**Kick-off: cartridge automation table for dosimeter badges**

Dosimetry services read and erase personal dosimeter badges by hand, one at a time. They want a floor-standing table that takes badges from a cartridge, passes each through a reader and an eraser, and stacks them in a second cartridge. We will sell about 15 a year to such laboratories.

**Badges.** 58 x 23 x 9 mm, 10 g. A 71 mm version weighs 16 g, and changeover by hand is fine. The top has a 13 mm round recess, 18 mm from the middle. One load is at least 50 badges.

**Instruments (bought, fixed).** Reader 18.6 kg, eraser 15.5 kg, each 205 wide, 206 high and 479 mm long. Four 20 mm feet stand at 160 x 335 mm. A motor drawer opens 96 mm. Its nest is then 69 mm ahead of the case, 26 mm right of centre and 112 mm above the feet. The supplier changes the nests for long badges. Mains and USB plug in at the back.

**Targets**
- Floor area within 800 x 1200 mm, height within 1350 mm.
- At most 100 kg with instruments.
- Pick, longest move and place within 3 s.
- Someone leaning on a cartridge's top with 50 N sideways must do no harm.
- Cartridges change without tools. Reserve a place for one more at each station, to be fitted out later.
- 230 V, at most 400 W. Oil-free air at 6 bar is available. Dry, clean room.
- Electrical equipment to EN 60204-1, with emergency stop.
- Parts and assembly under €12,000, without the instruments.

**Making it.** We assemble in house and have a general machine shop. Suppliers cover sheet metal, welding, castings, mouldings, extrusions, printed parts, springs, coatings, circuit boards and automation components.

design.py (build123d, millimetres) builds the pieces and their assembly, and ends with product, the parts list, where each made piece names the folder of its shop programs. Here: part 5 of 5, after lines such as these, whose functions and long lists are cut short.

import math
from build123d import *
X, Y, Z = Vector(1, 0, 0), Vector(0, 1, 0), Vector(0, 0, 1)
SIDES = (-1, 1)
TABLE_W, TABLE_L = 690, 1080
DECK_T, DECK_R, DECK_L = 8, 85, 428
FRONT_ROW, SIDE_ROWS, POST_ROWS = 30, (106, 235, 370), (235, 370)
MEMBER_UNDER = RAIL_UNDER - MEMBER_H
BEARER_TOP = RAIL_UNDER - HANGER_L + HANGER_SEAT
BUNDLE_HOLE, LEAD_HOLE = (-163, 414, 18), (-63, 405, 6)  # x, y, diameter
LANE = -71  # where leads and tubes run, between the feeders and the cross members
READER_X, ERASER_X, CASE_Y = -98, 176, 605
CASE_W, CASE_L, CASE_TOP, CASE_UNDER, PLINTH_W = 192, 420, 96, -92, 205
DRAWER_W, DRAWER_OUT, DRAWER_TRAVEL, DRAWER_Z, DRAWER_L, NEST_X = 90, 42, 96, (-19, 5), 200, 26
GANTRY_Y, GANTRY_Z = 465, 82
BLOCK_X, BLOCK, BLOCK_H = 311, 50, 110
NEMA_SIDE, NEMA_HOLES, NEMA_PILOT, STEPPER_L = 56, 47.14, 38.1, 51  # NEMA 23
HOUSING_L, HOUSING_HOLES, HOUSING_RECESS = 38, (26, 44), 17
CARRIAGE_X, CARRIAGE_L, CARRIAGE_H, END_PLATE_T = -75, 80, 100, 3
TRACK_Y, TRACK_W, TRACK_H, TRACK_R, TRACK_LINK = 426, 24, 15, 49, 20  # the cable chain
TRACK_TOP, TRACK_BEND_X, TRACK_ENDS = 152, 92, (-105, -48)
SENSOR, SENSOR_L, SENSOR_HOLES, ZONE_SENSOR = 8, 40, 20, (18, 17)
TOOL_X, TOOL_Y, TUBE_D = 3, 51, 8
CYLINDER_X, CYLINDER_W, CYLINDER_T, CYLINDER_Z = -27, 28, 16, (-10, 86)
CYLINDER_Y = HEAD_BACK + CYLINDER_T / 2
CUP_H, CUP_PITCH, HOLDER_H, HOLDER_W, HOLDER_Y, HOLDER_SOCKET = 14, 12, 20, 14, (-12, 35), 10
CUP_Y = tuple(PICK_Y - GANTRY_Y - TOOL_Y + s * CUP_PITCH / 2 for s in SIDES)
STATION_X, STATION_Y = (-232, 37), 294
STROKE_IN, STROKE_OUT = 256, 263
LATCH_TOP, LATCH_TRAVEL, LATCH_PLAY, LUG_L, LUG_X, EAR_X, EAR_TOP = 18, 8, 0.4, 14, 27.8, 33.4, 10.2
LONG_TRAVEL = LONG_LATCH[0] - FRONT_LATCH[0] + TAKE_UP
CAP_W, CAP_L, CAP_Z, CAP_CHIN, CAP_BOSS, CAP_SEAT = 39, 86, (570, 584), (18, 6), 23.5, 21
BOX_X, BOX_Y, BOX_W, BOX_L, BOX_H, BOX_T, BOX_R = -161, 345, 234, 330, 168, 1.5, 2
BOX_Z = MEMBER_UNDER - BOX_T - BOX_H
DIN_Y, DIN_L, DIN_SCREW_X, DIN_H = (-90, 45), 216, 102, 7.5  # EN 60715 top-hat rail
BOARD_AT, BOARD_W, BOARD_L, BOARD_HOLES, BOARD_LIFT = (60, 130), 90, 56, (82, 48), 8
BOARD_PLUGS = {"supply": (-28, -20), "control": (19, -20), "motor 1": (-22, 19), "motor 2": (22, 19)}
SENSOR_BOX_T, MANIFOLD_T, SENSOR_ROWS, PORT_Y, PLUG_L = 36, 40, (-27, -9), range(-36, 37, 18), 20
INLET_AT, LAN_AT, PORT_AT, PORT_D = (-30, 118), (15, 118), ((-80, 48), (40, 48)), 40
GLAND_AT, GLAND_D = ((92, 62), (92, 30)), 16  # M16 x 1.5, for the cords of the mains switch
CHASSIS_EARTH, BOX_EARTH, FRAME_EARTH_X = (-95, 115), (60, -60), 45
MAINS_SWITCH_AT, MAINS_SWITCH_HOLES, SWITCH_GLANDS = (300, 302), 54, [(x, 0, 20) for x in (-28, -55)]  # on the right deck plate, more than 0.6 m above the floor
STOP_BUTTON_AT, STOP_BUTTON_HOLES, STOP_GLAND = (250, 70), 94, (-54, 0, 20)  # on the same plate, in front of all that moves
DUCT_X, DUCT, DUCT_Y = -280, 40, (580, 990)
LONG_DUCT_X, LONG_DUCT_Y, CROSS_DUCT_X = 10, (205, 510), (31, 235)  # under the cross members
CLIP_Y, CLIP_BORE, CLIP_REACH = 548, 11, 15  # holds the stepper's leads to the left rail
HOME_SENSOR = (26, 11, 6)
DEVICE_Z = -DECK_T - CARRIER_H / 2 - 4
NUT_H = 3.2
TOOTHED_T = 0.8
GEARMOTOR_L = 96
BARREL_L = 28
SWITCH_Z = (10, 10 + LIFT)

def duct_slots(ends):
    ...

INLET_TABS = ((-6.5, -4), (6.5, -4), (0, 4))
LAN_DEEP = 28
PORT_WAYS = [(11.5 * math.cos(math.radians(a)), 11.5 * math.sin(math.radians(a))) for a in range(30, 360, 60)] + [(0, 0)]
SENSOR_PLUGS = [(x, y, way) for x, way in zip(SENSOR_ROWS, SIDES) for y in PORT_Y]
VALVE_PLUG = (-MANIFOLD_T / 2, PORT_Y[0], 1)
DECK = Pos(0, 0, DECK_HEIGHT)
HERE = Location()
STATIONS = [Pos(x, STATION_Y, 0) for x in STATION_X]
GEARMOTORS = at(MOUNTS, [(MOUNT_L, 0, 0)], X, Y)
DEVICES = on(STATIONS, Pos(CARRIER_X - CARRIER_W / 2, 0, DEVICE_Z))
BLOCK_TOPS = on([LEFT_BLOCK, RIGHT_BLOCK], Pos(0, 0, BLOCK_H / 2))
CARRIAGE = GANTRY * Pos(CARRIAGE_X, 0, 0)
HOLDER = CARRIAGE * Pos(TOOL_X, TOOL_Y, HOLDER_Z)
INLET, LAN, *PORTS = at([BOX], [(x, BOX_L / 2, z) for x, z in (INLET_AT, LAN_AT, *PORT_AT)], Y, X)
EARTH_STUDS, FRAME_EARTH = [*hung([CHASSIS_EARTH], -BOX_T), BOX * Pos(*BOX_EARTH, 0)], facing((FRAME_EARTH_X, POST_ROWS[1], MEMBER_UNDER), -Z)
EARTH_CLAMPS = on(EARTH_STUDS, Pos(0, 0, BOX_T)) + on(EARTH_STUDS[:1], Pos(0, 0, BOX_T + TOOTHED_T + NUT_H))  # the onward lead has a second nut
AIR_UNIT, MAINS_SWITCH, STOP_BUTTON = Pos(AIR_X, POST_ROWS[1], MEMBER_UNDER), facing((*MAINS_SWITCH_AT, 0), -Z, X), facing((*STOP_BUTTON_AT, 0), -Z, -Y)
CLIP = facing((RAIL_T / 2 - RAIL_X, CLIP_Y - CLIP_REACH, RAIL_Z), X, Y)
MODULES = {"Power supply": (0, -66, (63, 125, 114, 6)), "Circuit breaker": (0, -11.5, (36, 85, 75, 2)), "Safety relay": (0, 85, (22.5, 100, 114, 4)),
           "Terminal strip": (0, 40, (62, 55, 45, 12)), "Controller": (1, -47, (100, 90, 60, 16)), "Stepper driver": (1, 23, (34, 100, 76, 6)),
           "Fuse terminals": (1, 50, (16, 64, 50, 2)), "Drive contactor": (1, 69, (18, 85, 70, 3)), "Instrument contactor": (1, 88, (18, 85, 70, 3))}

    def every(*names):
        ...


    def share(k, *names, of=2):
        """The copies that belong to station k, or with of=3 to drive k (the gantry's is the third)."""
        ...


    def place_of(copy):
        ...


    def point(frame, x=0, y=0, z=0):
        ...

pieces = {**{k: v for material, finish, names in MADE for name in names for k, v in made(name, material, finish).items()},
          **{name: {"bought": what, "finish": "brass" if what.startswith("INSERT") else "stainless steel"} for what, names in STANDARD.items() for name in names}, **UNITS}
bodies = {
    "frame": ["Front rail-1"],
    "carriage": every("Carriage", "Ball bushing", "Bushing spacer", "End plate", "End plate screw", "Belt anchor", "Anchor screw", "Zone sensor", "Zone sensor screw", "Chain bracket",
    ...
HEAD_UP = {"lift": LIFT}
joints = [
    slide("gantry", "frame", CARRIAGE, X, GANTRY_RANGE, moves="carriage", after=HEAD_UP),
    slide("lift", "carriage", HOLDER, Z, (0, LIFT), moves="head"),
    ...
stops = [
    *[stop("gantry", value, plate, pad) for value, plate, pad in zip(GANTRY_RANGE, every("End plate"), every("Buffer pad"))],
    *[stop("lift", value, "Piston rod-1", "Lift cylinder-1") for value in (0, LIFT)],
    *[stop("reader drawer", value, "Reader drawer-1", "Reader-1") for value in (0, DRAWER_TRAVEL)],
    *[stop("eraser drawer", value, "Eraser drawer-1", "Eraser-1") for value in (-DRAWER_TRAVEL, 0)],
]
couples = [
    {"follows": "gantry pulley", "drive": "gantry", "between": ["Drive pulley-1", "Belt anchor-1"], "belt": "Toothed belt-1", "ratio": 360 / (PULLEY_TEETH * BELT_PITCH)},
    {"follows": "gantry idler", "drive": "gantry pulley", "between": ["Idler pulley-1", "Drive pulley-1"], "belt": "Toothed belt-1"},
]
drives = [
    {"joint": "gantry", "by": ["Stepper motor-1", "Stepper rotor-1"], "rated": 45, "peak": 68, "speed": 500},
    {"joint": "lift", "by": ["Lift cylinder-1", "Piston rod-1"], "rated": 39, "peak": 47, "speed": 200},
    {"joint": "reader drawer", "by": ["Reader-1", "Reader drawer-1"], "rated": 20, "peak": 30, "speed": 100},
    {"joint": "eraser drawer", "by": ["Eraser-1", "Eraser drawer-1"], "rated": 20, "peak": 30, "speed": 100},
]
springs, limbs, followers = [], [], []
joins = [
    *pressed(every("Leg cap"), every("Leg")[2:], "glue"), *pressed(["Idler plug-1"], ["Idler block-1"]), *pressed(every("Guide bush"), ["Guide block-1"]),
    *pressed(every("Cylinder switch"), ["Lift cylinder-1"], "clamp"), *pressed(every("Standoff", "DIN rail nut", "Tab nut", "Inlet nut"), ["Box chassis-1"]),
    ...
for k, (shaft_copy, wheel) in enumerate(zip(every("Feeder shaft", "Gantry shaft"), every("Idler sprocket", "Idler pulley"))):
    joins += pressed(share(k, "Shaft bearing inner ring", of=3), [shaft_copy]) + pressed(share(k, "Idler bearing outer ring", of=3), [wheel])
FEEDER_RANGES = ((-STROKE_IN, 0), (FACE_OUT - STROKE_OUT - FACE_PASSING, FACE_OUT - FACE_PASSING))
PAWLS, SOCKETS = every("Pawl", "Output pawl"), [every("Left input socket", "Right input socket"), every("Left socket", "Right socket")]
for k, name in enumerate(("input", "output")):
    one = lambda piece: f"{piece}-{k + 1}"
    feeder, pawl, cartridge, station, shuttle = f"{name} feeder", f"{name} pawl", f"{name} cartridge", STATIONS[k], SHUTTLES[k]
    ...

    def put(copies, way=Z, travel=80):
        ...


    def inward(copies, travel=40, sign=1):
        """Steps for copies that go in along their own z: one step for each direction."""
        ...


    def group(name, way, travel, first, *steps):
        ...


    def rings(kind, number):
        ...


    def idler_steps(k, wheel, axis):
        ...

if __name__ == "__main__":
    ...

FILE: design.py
    def feeder_steps(k):
        one, own = lambda piece: f"{piece}-{k + 1}", lambda *names: share(k, *names)
        return [
            one("Left side plate"), put(own("Stop pin"), -X, 20), *inward(own("Shuttle home sensor")), *inward(own("Sensor nut")[:1]),
            *group(f"drive shaft {k + 1}", X, 40, one("Feeder shaft"), put(one("Drive sprocket"), X, 60), *inward([one("Wheel screw")]),
                   put(rings("Shaft", 2 * k + 1), -X, 20), put(rings("Shaft", 2 * k + 2), X, 30)),
            put(one("Idler axle"), X, 30), put(f"Idler spacer-{2 * k + 1}", X, 50),
            *group(f"idler {k + 1}", X, 50, *idler_steps(k, one("Idler sprocket"), X)), put(f"Idler spacer-{2 * k + 2}", X, 30),
            {"group": f"shuttle {k + 1}", "steps": [{"put": [one("Shuttle")]}, put(one("Pawl spring"), Z, 30), put(PAWLS[k], Z, 30), put(one("Pawl pin"), X, 30)]},
            put(f"@shuttle {k + 1}", X, 40), put(one("Chain guide"), -Z, 60), put(own("Frame spacer"), X, 40), *inward(own("Guide screw")[:3]),
            {"put": [one("Feeder chain")], "in_place": "threaded"}, put(own("Chain pin"), X, 30),
            put(one("Right side plate"), X, 40), *inward(own("Guide screw")[3:]),
            *inward(share(k, "Tension screw", of=3)), put(one("Coupling"), X, 30), *inward([f"Coupling screw-{2 * k + 1}"]),
            *group(f"motor {k + 1}", X, 40, one("Motor mount"), put(own("Gearmotor", "Gearmotor shaft"), X, 40), *inward(own("Gearmotor screw"))),
            *inward(own("Mount screw"), 50), *inward([f"Coupling screw-{2 * k + 2}"]),
            *[put(block, X * s, 20) for s, block in zip(SIDES, own("Hanger block"))], *inward(own("Hanger screw"), 50),
        ]

    def station_steps(k):
        one, own = lambda piece: f"{piece}-{k + 1}", lambda *names: share(k, *names)
        return [
            ("Left deck-1", "Middle deck-1")[k], *inward(own("Cartridge sensor")), *inward(own("Sensor nut")[2:]), *group(f"feeder {k + 1}", -Z, 90, *feeder_steps(k)),
            *group(f"carrier {k + 1}", -Z, 30, one("Carrier bar"), put(("Sensor box-1", "Valve manifold-1")[k], -X, 20), *inward(own("Device screw"))),
            *inward(own("Feeder screw")), put(own("Front block", "Left track strip", "Right track strip")), put(own("Screw sleeve"), Z, 30), *inward(own("Front block screw", "Strip screw")),
            *inward(own("Pick point sensor")), *inward(own("Sensor nut")[1:2]), put(SOCKETS[k]), put(own("Spare rail", "Latch rail")), *inward(own("Socket screw", "Rail screw")),
            put(own("Rail end") + share(k, "Rail stop", of=4)), *inward(own("Flange screw") + share(k, "Stop screw", of=6) + share(k + 2, "Stop screw", of=6)),
            *([put("Chain post-1"), *inward(every("Chain post screw"))] if k else []),
        ]

    def cartridge_steps(k):
        one, own = lambda piece: f"{piece}-{k + 1}", lambda *names: share(k, *names)
        nuts = lambda side: inward(share(2 * k + side, "Channel nut", of=4), 10)
        from_way = [{"put": [copy], "path": [[-14, 0, 0], [0, 0, 35]]} for copy in own("Finger spring", "Gate finger")]
        return [
            {"put": [one("Slotted side channel")]}, *nuts(0), put(own("Front channel", "Back channel"), X, 30), *group(f"rib {k + 1}", X, 20, one("Side channel"), *nuts(1)),
            put(one("Badge adapter"), Z, 580), *inward(own("Adapter screw")),
            *group(f"foot {k + 1}", -Z, 40, one("Cartridge foot"), *from_way, *inward(own("Finger pin"))), *inward(own("Cartridge foot screw")),
            put(one("Cartridge cap"), Z, 30), *inward(own("Cartridge cap screw")),
            put(one("Lid keeper")), *inward(own("Keeper screw")), put(one("Stack weight"), Z, 590), put(one("Cartridge lid"), Y, 90),
        ]

    def latch_steps(k):
        one, coils, inserts = lambda piece: f"{piece}-{k + 1}", share(k, "Latch spring"), share(k, "Knob insert")
        slid = lambda piece, own, travel: group(f"{piece.lower()} {k + 1}", Y, travel, one(piece), put(own, Z, 15))
        return [
            *slid("Front latch", inserts[:1], 110), put(coils[0], Y, 80), put(one("Spring block"), Y, 65), *inward([one("Spring block screw")]), put(coils[1], Y, 55),
            *slid("Back latch", inserts[1:2], 45), *slid("Long latch", inserts[2:], 105),
            put(share(k + 2, "Rail stop", of=4)), *inward(share(k + 4, "Stop screw", of=6)), *inward(share(k, "Ball knob")),
        ]

    def past_open_latches(*groups):
        travels = {"front": LATCH_TRAVEL, "back": -LATCH_TRAVEL, "long": -LONG_TRAVEL}
        drawn_back = {copy: [0, travel, 0] for name in ("input", "output") for which, travel in travels.items() for copy in bodies[f"{name} {which} latch"]}
        return {**put(groups, Z, 40), "aside": drawn_back}

    carriage_steps = [
        "Carriage-1", put(every("Bushing spacer"), X, 60), *inward(every("Ball bushing"), 45, -1), *inward(every("End plate"), 10), *inward(every("End plate screw")),
        put(every("Zone sensor", "Chain bracket")), *inward(every("Zone sensor screw", "Bracket screw")),
    ]
    head_steps = [
        "Head plate-1", *group("cylinder", Y, 30, every("Lift cylinder", "Piston rod"), put("Cylinder switch-2", -Z, 90), put("Cylinder switch-1", -Z, 40), put("Rod nut-1", Z, 40)),
        *inward(every("Cylinder screw")), *inward(every("Throttle valve")),
        *group("guide", Y, 30, "Guide block-1", *inward(every("Guide bush"), 20, -1)), *inward(every("Guide block screw"), 45),
        *group("tool", -Z, 100, "Cup holder-1", put("Lift tube-1", Z, 20), *inward(every("Holder screw", "Sealing plug")), put(every("Suction cup"), -Z, 15)),
        put("Yoke-1", Z, 30), put("Rod nut-2", Z, 20), *inward(every("Yoke screw")), put("Vacuum elbow-1", Z, 15),
    ]
    drive_block_steps = [
        "Drive block-1", put("Drive pulley-1", X, 50), put("Gantry shaft-1", Y, 70), *inward(["Wheel screw-3"], 50), put(rings("Shaft", 5), -Y, 20), put(rings("Shaft", 6), Y, 30),
        put("Front plate-1", -Y, 20), *inward(every("Front plate screw")), put("Motor housing-1", Y, 30), *inward(every("Housing screw"), 45), put("Coupling-3", Y, 40),
        *inward(["Coupling screw-5"]), put(every("Stepper motor", "Stepper rotor"), Y, 30), *inward(every("Stepper screw"), 70), *inward(["Coupling screw-6"]), put("Buffer pad-1", X, 20),
        *group("home sensor", Z, 20, "Sensor holder-1", put("Gantry home sensor-1", -Y, 15), *inward(every("Home sensor screw"))), *inward(share(0, "Flag screw")),
    ]
    idler_block_steps = [
        "Idler block-1", *group("idler 3", -X, 50, *idler_steps(2, "Idler pulley-1", Y), put("Idler spacer-5", -Y, 10), put("Idler spacer-6", Y, 10)), put("Idler axle-3", Y, 60),
        *inward(share(2, "Tension screw", of=3)), put("Idler plug-1", -Y, 10), put("Buffer pad-2", -X, 20), put("Zone flag-1"), *inward(share(1, "Flag screw")),
    ]
    gantry_steps = [
        *carriage_steps, put(every("Guide rod"), X, 450), *group("drive end", -X, 50, *drive_block_steps), *group("idler end", X, 50, *idler_block_steps), *inward(every("Rod screw")),
        {"put": ["Toothed belt-1"], "in_place": "threaded"}, put("Belt anchor-1", Y, 40), *inward(every("Anchor screw")),
        *group("head", Y, 30, *head_steps), *inward(every("Head plate screw")),
    ]
    box_steps = [
        "Box chassis-1", *inward(every("DIN rail nut", "Tab nut", "Inlet nut"), 10), put([*every("Standoff"), "Earth stud-1"], Z, 20),
        *[put(f"{piece}-{k}", -Z, 20) for k in (1, 3) for piece in ("Earth washer", "Earth nut")],
        put(every("DIN rail", "Feeder driver board"), -Z, 180), *inward(every("DIN rail screw", "Board screw")), put(every(*MODULES), -Z, 180),
        put(every("Mains inlet", "Network socket", "Grommet", "Cable gland"), Y, 45), *inward(every("Inlet screw")), *inward(every("Gland nut"), 10),
    ]
    order = [
        {"put": ["Front rail-1"]}, put("Leg-1", -X), put("Leg-2", X), put(every("Left rail", "Right rail")), put(every("Leg")[2:], Y), put("Back rail-1", Y),
        *inward(every("Joint plate"), 10), *inward(every("Joint pin"), 15), *inward(every("Joint screw"), 15), put(every("Levelling foot"), -Z, 30), put(every("Leg cap")),
        put(every("Cross member"), -Z), *inward(every("Member screw")), put(every("Deck post")), *inward(every("Post screw")),
        *[step for k, bearer in enumerate(every("Bearer")) for step in group(f"bearer {k + 1}", -Z, 80, bearer, put(share(k, "Hanger"), Z, 20))],
        *inward(every("Bearer screw"), 80), {"put": ["Wiring duct-1"], "path": [[10, 0, 0], [0, 0, 150]]},
        put(every("Instrument seat")), put(every("Seat washer"), -Z, 10), *inward(every("Seat screw"), 45),
        *group("left station", Z, 120, *station_steps(0)), *group("middle station", Z, 120, *station_steps(1)), put("Right deck-1"), *inward(every("Deck screw")),
        *[step for k in (0, 1) for step in (*latch_steps(k), {"group": f"cartridge {k + 1}", "steps": cartridge_steps(k)})], past_open_latches("@cartridge 1", "@cartridge 2"),
        put(every("Reader", "Reader drawer"), Z, 150), put(every("Eraser", "Eraser drawer"), Z, 150), put(every("Keypad"), -Y, 10), put("Badge-1", Z, 20),
        *[step for k in (1, 2) for step in group(f"gantry foot {k}", Z, 30, f"Gantry foot-{k}", put(f"Gantry dowel-{k}", Z, 60))],
        *group("gantry", Z, 200, *gantry_steps), *inward(every("Gantry screw"), 130),
        put("Cable chain-1", -Y, 30), *inward(every("Cable chain screw"), 12),
        *group("chassis", -Z, 60, *box_steps), *inward(every("Chassis screw")), put("Frame earth washer-1", -Z, 10), *inward(every("Frame earth screw")),
        put("Air service unit-1", -Z, 30), *inward(every("Air unit screw")),
        put(every("Mains switch", "Switch handle"), Z, 30), put(every("Stop button housing", "Emergency stop button", "Reset button"), Z, 30),
        *inward(every("Mains switch screw", "Stop button screw")),
        put(every("Long duct", "Cross duct"), -Z, 50), put("Cable clip-1", X, 15), *inward(every("Duct screw")), *inward(every("Clip screw"), 15), put(every("Long duct lid", "Cross duct lid"), -Z, 20),
        *group("control box", -Z, 175, "Control box-1", *inward(every("Corner rivet"), 10), put("Earth stud-2", -Z, 20), put("Earth washer-2", Z, 20), put("Earth nut-2", Z, 20)),
        *inward(every("Box screw", "Tab screw")),
    ]

    # ------------------------------------------------------------ cables and air lines

    def line(d, finish, *corners, carriage=(), head=()):
        """A cable through corners on the frame, then on the carriage and the head; each corner is rounded."""
        bodies = ["frame"] * len(corners) + ["carriage"] * len(carriage) + ["head"] * len(head)
        points = [Vector(p) for p in (*corners, *carriage, *head)]
        legs = [b - a for a, b in zip(points, points[1:])]
        room = [leg.length * (0.49 if 0 < k < len(legs) - 1 else 0.95) for k, leg in enumerate(legs)]
        through = [(bodies[0], points[0], legs[0])]
        for k, (before, after) in enumerate(zip(legs, legs[1:])):
            reach = min(room[k], room[k + 1], max(20, 4 * d * math.tan(math.radians(before.get_angle(after)) / 2)))
            if (points[k + 1] - before.normalized() * reach - through[-1][1]).length > 3:
                through.append((bodies[k + 1], points[k + 1] - before.normalized() * reach, before))
            through.append((bodies[k + 1], points[k + 1] + after.normalized() * reach, after))
        through = [t for t in through if (t[1] - points[-1]).length > 3] + [(bodies[-1], points[-1], legs[-1])]
        return {"d": d, "finish": finish, "through": [[body, point(HERE, *p), [round(v, 3) for v in way.normalized()]] for body, p, way in through]}

    def in_box(x, y, z):
        return Vector(BOX_X + x, BOX_Y + y, BOX_Z + z)

    def terminal(name, side, k):
        row, x, (width, length, height, count) = MODULES[name]
        return in_box(x + (k - (count - 1) / 2) * width / count, DIN_Y[row] + side * (length - 12) / 2, BOX_H - DIN_H - height + 13)

    def plug(name):
        return in_box(BOARD_AT[0] - BOARD_PLUGS[name][0], BOARD_AT[1] + BOARD_PLUGS[name][1], BOX_H + BOX_T - BOARD_LIFT - 1.6)

    def level(p, z):
        return Vector(p.X, p.Y, z)

    def wire(d, finish, a, b, lane):
        """From one terminal down to a lane under the modules, and up to the other."""
        return line(d, finish, a, level(a, BOX_Z + lane), level(b, BOX_Z + lane), b)

    BEHIND = BOX_Y + BOX_L / 2 + 38

    def from_box(port, way, start, lane=None):
        """From a terminal out through one of a grommet's ways to the room behind the box."""
        x, z = PORT_AT[port][0] + PORT_WAYS[way][0], PORT_AT[port][1] - PORT_WAYS[way][1]
        if start.Y > BOX_Y + 110:
            inside = [level(start, BOX_Z + z + 45), in_box(x, 112, z + 45), in_box(x, 112, z)]
        else:
            inside = [level(start, BOX_Z + (lane or z)), in_box(x, 110 if lane else 125, z)]
        return [start, *inside, in_box(x, BEHIND - BOX_Y, z)]

    def ducted(d, finish, out_of_box, x, z, *onward):
        """Up behind the box into the long duct, at that place of its section; along it to the y of the next corner, and aside to its x if it has one."""
        x, z, (aside, y) = LONG_DUCT_X + x, MEMBER_UNDER + z, onward[0]
        return line(d, finish, *out_of_box, (x, out_of_box[-1].Y, z), (x, y, z), *([(aside, y, z)] if aside else []), *onward[1:])

    BROWN, BLUE, EARTH, RED, DARK, PALE = "#6b4226 plastic", "#5b8fd6 plastic", "#a6c22e plastic", "#c0281e plastic", "black rubber", "#b8b8bc plastic"
    GREEN, MILK, ORANGE, LIME, VIOLET = "#3f9d78 plastic", "#ececf0 plastic", "#e8914a plastic", "#9cc46a plastic", "#54407a plastic"

    def plug_end(device, x, y, way):
        return (DEVICES[device] * Pos(x + way * PLUG_L, y, LANE - DEVICE_Z)).position

    def air_port(k):
        return (DEVICES[1] * Pos(VALVE_PLUG[0], PORT_Y[k], -23)).position

    def run_out(k):
        """Where the lead of a sensor's plug may begin to turn."""
        _, y, way = SENSOR_PLUGS[k]
        return plug_end(0, *SENSOR_PLUGS[k]) + X * way * (10 + (PORT_Y[-1] - y) / 6)

    def sensor_lead(k, *corners, finish=DARK, **moving):
        return line(2.5, finish, plug_end(0, *SENSOR_PLUGS[k]), run_out(k), *corners, **moving)

    def barrel_lead(k, copy):
        frame = DECK.inverse() * place_of(copy)
        tail, clear = (frame * Pos(0, 0, BARREL_L)).position, (frame * Pos(0, 0, BARREL_L + 13)).position
        turn = [Vector(clear.X, run_out(k).Y, LANE)] if abs(clear.Y - run_out(k).Y) > 60 else []
        return sensor_lead(k, *turn, level(clear, LANE), *([clear] if clear.X != tail.X else []), tail)

    def through_chain(dy, dr):
        """Up through the deck, along the cable chain and round its bend: corners on the frame, and on the carriage."""
        x, y, lower = BUNDLE_HOLE[0] + dr, BUNDLE_HOLE[1] + dy, TRACK_TOP - 2 * TRACK_R - dr
        r = (TRACK_R + dr) / math.cos(math.pi / 8)
        bend = [(TRACK_BEND_X + r * math.sin(a), TRACK_Y + dy, TRACK_TOP - TRACK_R - r * math.cos(a)) for a in (k * math.pi / 8 for k in (1, 3, 5, 7))]
        arch = [(x, y, LANE), (x, y, 12 - dr), (-128 + dr, TRACK_Y + dy, 43 - dr), (-88, TRACK_Y + dy, 58 - 1.6 * dr), (TRACK_ENDS[1] + 8, TRACK_Y + dy, lower)]
        return arch + bend[:2], bend[2:] + [(TRACK_ENDS[0] + 13, TRACK_Y + dy, TRACK_TOP + dr)]

    def air_line(k, d, finish, dy, dr, loop, head=()):
        foot, (fixed, moving) = air_port(k), through_chain(dy, dr)
        return line(d, finish, foot, level(foot, LANE), (-75 - 5 * k, foot.Y, LANE), (-75 - 5 * k, fixed[0][1], LANE), *fixed, carriage=moving + loop, head=head)

    def head_lead(k, finish, dy, dr, way):
        fixed, moving = through_chain(dy, dr)
        return sensor_lead(k, (run_out(k).X, fixed[0][1], LANE), *fixed, finish=finish, carriage=moving + way)

    def switch_way(k):
        z, x = GANTRY_Z + SWITCH_Z[k], CARRIAGE_X + CYLINDER_X - CYLINDER_W / 2 - 1.5
        over_plate = [(-99, 436 + 3 * k, 172), (-91, 457 + 3 * k, 182), (-78, 477 + 3 * k, 181), (-50, 497, 174), (-50 - 3 * k, 548, 170)]
        return [*over_plate, (x, 548 - 3 * k, z), (x, 525, z), (x, GANTRY_Y + CYLINDER_Y, z)]

    def instrument_lead(d, finish, start, way, duct, socket, lane=None):
        x, z, back = DUCT_X + duct[0], BEARER_TOP + duct[1], CASE_Y + CASE_L + 17
        return line(d, finish, *from_box(0, way, start, lane), (x, BEHIND, z), (x, DUCT_Y[1] + 14, z), (-228, back - 10, z + 36), (-204, back + 28, socket[1]),
                    (socket[0], back + 28, socket[1]), (socket[0], back, socket[1]))

    def switch_cord(k, *from_inside):
        """Through its gland in the box and along both ducts to a gland of the mains switch."""
        (x, z), gland = GLAND_AT[k], (MAINS_SWITCH * Pos(*SWITCH_GLANDS[k])).position
        return ducted(7, DARK, [*from_inside, in_box(x, BEHIND - BOX_Y + 18, z)], 9 * k - 4, -23, (gland.X, POST_ROWS[0] - 12 + 8 * k), level(gland, MEMBER_UNDER - 23), gland)

    def air_unit_lead(finish, way, start, top, x, slot, lane=None):
        top, y = (AIR_UNIT * Pos(*top)).position, duct_slots(LONG_DUCT_Y)[slot]
        return ducted(4, finish, from_box(1, way, start, lane), x, -16, (top.X - 60, y), (top.X - 30, top.Y, top.Z + 24), top + Z * 24, top)

    def tie(x, y, z):
        return line(1.5, DARK, *[(x - 5 * math.cos(a), y + 10 * math.sin(a), z + 6 * math.cos(a)) for a in (k * math.pi / 3 for k in range(7))])

    inlet_tabs = [(INLET * Pos(x, y, -34)).position for x, y in INLET_TABS]

    first_nut, box_stud, second_nut = [(place * Pos(0, 0, TOOTHED_T + NUT_H / 2)).position for place in EARTH_CLAMPS]
    motor_ends, cross_slots = [(motor * Pos(0, 0, GEARMOTOR_L)).position for motor in GEARMOTORS], duct_slots(CROSS_DUCT_X)
    clip = (CLIP * Pos(CLIP_REACH, 0, CLIP_BORE / 2 + 1.5)).position
    frame_stud, lan = (FRAME_EARTH * Pos(0, 0, 2)).position + Y * 5, (LAN * Pos(0, 0, -LAN_DEEP)).position
    motor_plug, valves = Vector(-BLOCK_X, GANTRY_Y + BLOCK / 2 + HOUSING_L + STEPPER_L - 8, GANTRY_Z - NEMA_SIDE / 2 - 8), plug_end(1, *VALVE_PLUG)
    supply, breaker, relay, strip, controller, driver, fuse, drive_cut, mains_cut = ([lambda side, k, name=name: terminal(name, side, k) for name in MODULES])
    air_out, air_in, stop_gland = (AIR_UNIT * Pos(-92, 50, -60)).position, air_port(1), (STOP_BUTTON * Pos(*STOP_GLAND)).position
    trunk, home_eye = (DEVICES[0] * Pos(-14, 58, 0)).position, (BLOCK_TOPS[0] * Pos(*HOME_SENSOR) * Pos(4 - SENSOR_L / 2, 0, SENSOR / 2)).position
    lower_valve, upper_valve, elbow = [(DECK.inverse() * place_of(copy) * Pos(13, 0, 7)).position for copy in every("Throttle valve", "Vacuum elbow")]
    zone_tail = (CARRIAGE * Pos(*ZONE_SENSOR) * Pos(-SENSOR_L / 2, 0, (CARRIAGE_H + SENSOR) / 2)).position

    # Rails
    #   230 V, 16 A: inlet, two-core cords to the two-pole mains switch and back, two-pole breaker, terminal strip (terminals 5 and 6 live, 7 and 8 neutral), power supply (1.2 A).
    #   230 V instruments: by the instrument contactor to terminals 9 and 10 (live), 11 and 12 (neutral); reader and eraser 0.2 A each, on three-core orange cords.
    #   Earth: inlet to the chassis's own stud, under a nut of its own; from a second nut to terminals 1 to 4, whose eight points take one conductor each: this lead, the power
    #     supply, the box's stud, the frame, and the cords of reader and eraser. The studs' seats are masked from the powder coat; ring terminals are left out
    #   24 V control, from the 10 A power supply by the 2 A fuse: controller 0.5 A, ten sensors 0.3 A, three encoders 0.15 A, valves 0.25 A, safety relay 0.1 A,
    #     and by its contacts (6 A) the two contactors' coils 0.2 A and the dump valve 0.1 A.
    #   24 V drives, by the 5 A fuse and the drive contactor (20 A): stepper driver 2.8 A, feeder driver board 2 x 0.5 A.
    #   Air, 6 bar: service unit, dump valve, manifold, then two 4 mm tubes and one 3 mm tube through the cable chain.
    # Loads
    #   Stepper motor and its encoder: closed-loop stepper driver (4 A), by a 4 x 0.75 mm2 cable and a shielded one.
    #   Gearmotors and their encoders: the board's two H-bridges, limited to 0.5 A (30 N at the pawl), by one six-core cable each; the counts go on to the controller.
    #   Lift cylinder and suction cups: the manifold's 5/3 valve (green and blue tubes) and ejector (white tube), switched by the controller. The check plate under the
    #     valve is cross-piloted inside itself: it holds the head when the air is dumped, and its button lets the head go.
    #   Home, zone, pick point and cartridge sensors, cylinder switches: sensor box, and its trunk cable to the controller's inputs. Pressure switch: its own lead to an input.
    #   Drawers: driven inside the instruments, on the controller's USB leads (light green). The workflow PC plugs into the network socket.
    #   Stop and reset buttons: one six-core cable to the safety relay's two channels and its reset input. The relay drops both contactors, and with them all five electric
    #     drives, dumps the air and tells the controller. It closes again only on the reset button, and only if the contactors' mirror contacts show them open. No axis has a brake.
    # Under the table the mains cords, the stop button's cable and the leads of gearmotors, valves and air unit lie in two lidded ducts. Glands grip the cords at both ends.
    # The tray's earth lead lies on its floor in a loop, 0.7 m long in all.
    # A cable of several cores is drawn to one of its terminals
    cables = [
        switch_cord(0, inlet_tabs[0], inlet_tabs[0] - Y * 30, level(inlet_tabs[0] - Y * 30, BOX_Z + 72), in_box(GLAND_AT[0][0], 101, GLAND_AT[0][1])),
        switch_cord(1, breaker(1, 0), level(breaker(1, 0), BOX_Z + 46), in_box(GLAND_AT[1][0], 100, GLAND_AT[1][1])),
        line(3.4, EARTH, inlet_tabs[2], inlet_tabs[2] - Y * 22, level(inlet_tabs[2] - Y * 22, first_nut.Z), first_nut + X * 2),
        wire(3.4, EARTH, second_nut - X * 2 - Z * 2, strip(1, 0), 16), wire(2.8, EARTH, strip(-1, 0), supply(-1, 2), 16),
        line(3.4, EARTH, strip(-1, 1), level(strip(-1, 1), BOX_Z + 4), *[in_box(x, y, 4) for x, y in ((-95, -111), (-95, 70), (95, 70), (95, BOX_EARTH[1]))], box_stud + X * 2),
        wire(3.4, BROWN, breaker(-1, 0), strip(-1, 4), 32), wire(3.4, BLUE, breaker(-1, 1), strip(-1, 6), 28),
        wire(2.8, BROWN, strip(-1, 5), supply(-1, 0), 24), wire(2.8, BLUE, strip(-1, 7), supply(-1, 1), 20),
        wire(2.8, BROWN, strip(1, 4), mains_cut(-1, 0), 72), wire(2.8, BLUE, strip(1, 6), mains_cut(-1, 1), 68),
        wire(2.8, BROWN, mains_cut(1, 0), strip(-1, 8), 40), wire(2.8, BLUE, mains_cut(1, 1), strip(-1, 10), 36),
        wire(2.8, RED, supply(1, 0), fuse(-1, 0), 32), wire(2.4, RED, fuse(1, 0), controller(-1, 0), 36), wire(2.4, DARK, supply(1, 1), controller(-1, 1), 32),
        wire(2.4, RED, fuse(1, 0), relay(1, 0), 24), wire(2.4, DARK, supply(1, 3), relay(1, 1), 24), wire(2.4, PALE, relay(-1, 1), controller(-1, 8), 28),
        wire(4, PALE, relay(1, 2), drive_cut(-1, 2), 32), wire(4, PALE, relay(1, 3), mains_cut(-1, 2), 28),
        wire(2.8, RED, supply(1, 2), fuse(-1, 1), 28), *[wire(2.8, RED, fuse(1, 1), drive_cut(1, pole), 80 - 4 * pole) for pole in (0, 1)],
        wire(2.8, RED, drive_cut(-1, 0), driver(-1, 0), 60), wire(2.8, DARK, supply(1, 4), driver(-1, 1), 20),
        wire(2.4, RED, drive_cut(-1, 1), plug("supply") - X * 2, 56), wire(2.4, DARK, supply(1, 5), plug("supply") + X * 2, 12),
        wire(4, PALE, controller(-1, 12), driver(-1, 4), 64), wire(5, PALE, controller(1, 15), plug("control"), 68),
        line(4, PALE, controller(1, 10), level(controller(1, 10), BOX_Z + 80), level(lan - Y * 22, BOX_Z + 80), lan - Y * 22, lan),

        line(6, DARK, *from_box(0, 2, driver(1, 0)), clip + (0, -2, -50), clip + (0, -2, 50), level(motor_plug - X * 4 - Y * 2, 20), motor_plug - X * 4),
        line(4, PALE, *from_box(0, 1, driver(1, 3)), clip + (0, 3.2, -50), clip + (0, 3.2, 50), level(motor_plug + X * 4, 26), motor_plug + X * 4),
        line(6, PALE, *from_box(0, 0, controller(1, 8)), (-232, BEHIND, MEMBER_UNDER + 3), (trunk.X - 12, trunk.Y + 125, MEMBER_UNDER + 3), (trunk.X - 12, trunk.Y + 80, -60),
             (trunk.X - 12, trunk.Y + 50, -55), trunk + Y * 25, trunk),
        ducted(5, DARK, from_box(1, 4, plug("motor 1")), -13, -9, (None, 180), motor_ends[0] + (22, 40, -25), motor_ends[0] + X * 22, motor_ends[0]),
        ducted(5, DARK, from_box(1, 3, plug("motor 2")), -5, -9, (cross_slots[-1], POST_ROWS[0] + 3), (cross_slots[-1], 180, MEMBER_UNDER - 9),
               (cross_slots[-1], motor_ends[1].Y, motor_ends[1].Z), motor_ends[1]),
        ducted(6, DARK, from_box(1, 5, relay(-1, 3), 12), 3, -9, (stop_gland.X, POST_ROWS[0] + 11), level(stop_gland, MEMBER_UNDER - 9), stop_gland),
        ducted(5, PALE, from_box(1, 6, controller(1, 13)), -9, -16, (cross_slots[5], POST_ROWS[0] - 4), (cross_slots[5], valves.Y + 36, MEMBER_UNDER - 16),
               (cross_slots[5], valves.Y + 36, LANE), (cross_slots[5], valves.Y, LANE), valves),
        air_unit_lead(DARK, 2, relay(-1, 0), (-20, 50, -6), 1, 8, 12), air_unit_lead(PALE, 1, controller(1, 12), (-60, 50, -16), 6, 9),
        ducted(3.4, EARTH, from_box(1, 0, strip(1, 1), 20), -4, -16, (frame_stud.X, duct_slots(LONG_DUCT_Y)[7]), frame_stud),
        instrument_lead(7, ORANGE, strip(1, 8), 3, (-6, 18), (READER_X - 57, -47), 38), instrument_lead(7, ORANGE, strip(1, 9), 5, (6, 18), (ERASER_X - 57, -54), 30),
        instrument_lead(4, LIME, controller(1, 2), 4, (-6, 30), (READER_X - 12, -44)), instrument_lead(4, LIME, controller(1, 4), 6, (6, 30), (ERASER_X - 12, -44)),

        barrel_lead(1, "Pick point sensor-1"), barrel_lead(2, "Shuttle home sensor-1"), barrel_lead(3, "Cartridge sensor-1"),
        barrel_lead(5, "Pick point sensor-2"), barrel_lead(6, "Shuttle home sensor-2"), barrel_lead(7, "Cartridge sensor-2"),
        sensor_lead(0, (-286, run_out(0).Y, LANE), (-286, 602, LANE + 12), (-286, 602, 116), (home_eye.X, 505, 116), (home_eye.X, 505, 159), level(home_eye, 159), home_eye),
        head_lead(4, MILK, -5, 2.5, switch_way(0)), head_lead(8, PALE, 0, 2.5, switch_way(1)),
        head_lead(9, VIOLET, 5, 2.5, [(-101, 434, 167), (-99, 450, 165), (-96, 466, 146), zone_tail - X * 16, zone_tail]),

        line(6, BLUE, air_out, (air_in.X, air_out.Y, air_out.Z), level(air_in, air_out.Z), air_in),
        air_line(2, 4, GREEN, 5, -2.5, [(-135, 431, 173), (-160, 441, 193), (-177, 453, 214), (-180, 467, 239), (-168, 481, 252), (-148, 493, 250), (-125, 506, 237), (-103, 524, 209),
                                        (-86, 535, 180), (-75, 541, 150), lower_valve + Z * 22, lower_valve]),
        air_line(3, 4, BLUE, -5, -2.5, [(-135, 422, 174), (-159, 438, 189), (-166, 480, 172), upper_valve - X * 40, upper_valve]),
        air_line(4, 3, MILK, 0, -2.5, [(-135, 426, 178), (-160, 443, 195), (-171, 465, 210), (-162, 486, 221), (-139, 502, 221)], [elbow - X * 28, elbow]),
        # Two ties round the bundle, one with its tail left on, and a long one that holds it down to the deck
        tie(-99, TRACK_Y, 54), tie(-141, TRACK_Y - 4, 29),
        line(1.5, DARK, *[(x, TRACK_Y - 10, z) for x, z in ((-99, 54), (-110, 70), (-147, 82), (-177, 86), (-208, 84), (-224, 74))]),
        line(1.5, DARK, (-99, TRACK_Y - 10, 54), (-80, 413, 44), (LEAD_HOLE[0] - 1, LEAD_HOLE[1], 14), (LEAD_HOLE[0] - 1, LEAD_HOLE[1], -DECK_T)),
        line(1.5, DARK, (LEAD_HOLE[0] + 1, LEAD_HOLE[1], -DECK_T), (LEAD_HOLE[0] + 1, LEAD_HOLE[1], 14), (-32, 409, 54), (-8, 411, 66), (6, TRACK_Y - TRACK_W / 2, 63)),
    ]

    over = lambda x: x - CARRIAGE_X - TOOL_X
    dip = [{"move": {"lift": 0}, "seconds": 0.3}, {"move": HEAD_UP, "seconds": 0.3}]
    product = {
        "name": "Cartridge automation table: gantry robot for dosimeter badges",
        "yearly": 15,
        "pieces": pieces,
        "bodies": bodies,
        "joins": joins,
        "joints": joints,
        "stops": stops,
        "couples": couples,
        "drives": drives,
        "springs": springs,
        "limbs": limbs,
        "followers": followers,
        "slings": [["Cable chain-1", "frame", "carriage"]],
        "cables": cables,
        "tools": [{"on": "Suction cup-1", "at": point(HOLDER, 0, CUP_Y[0], -CUP_H), "payload_kg": 0.016}],
        "order": order,
        "show": [
            {"move": HEAD_UP, "seconds": 0.3},
            {"move": {"gantry": over(STATION_X[0]), "reader drawer": DRAWER_TRAVEL, "eraser drawer": -DRAWER_TRAVEL}, "seconds": 1}, *dip,
            {"move": {"gantry": over(ERASER_X + NEST_X), "input feeder": -STROKE_IN, "output feeder": FEEDER_RANGES[1][1]}, "seconds": 1.7}, *dip,
            {"move": {"gantry": over(STATION_X[1])}, "seconds": 0.5}, *dip,
            {"move": {"gantry": 0, "input feeder": 0, "output feeder": FEEDER_RANGES[1][0], "reader drawer": 0, "eraser drawer": 0}, "seconds": 1.8},
        ],
        "spec": {"grams": 84100, "size": [TABLE_W, TABLE_L, None], "volts": 230, "watts": 400,
                 "loads": [{"on": "Cartridge cap-1", "newtons": 50, "way": [1, 0, 0], "at": point(STATIONS[0], -CAP_BOSS, 0, sum(CAP_Z) / 2)}]},  # someone leans on a cartridge
    }
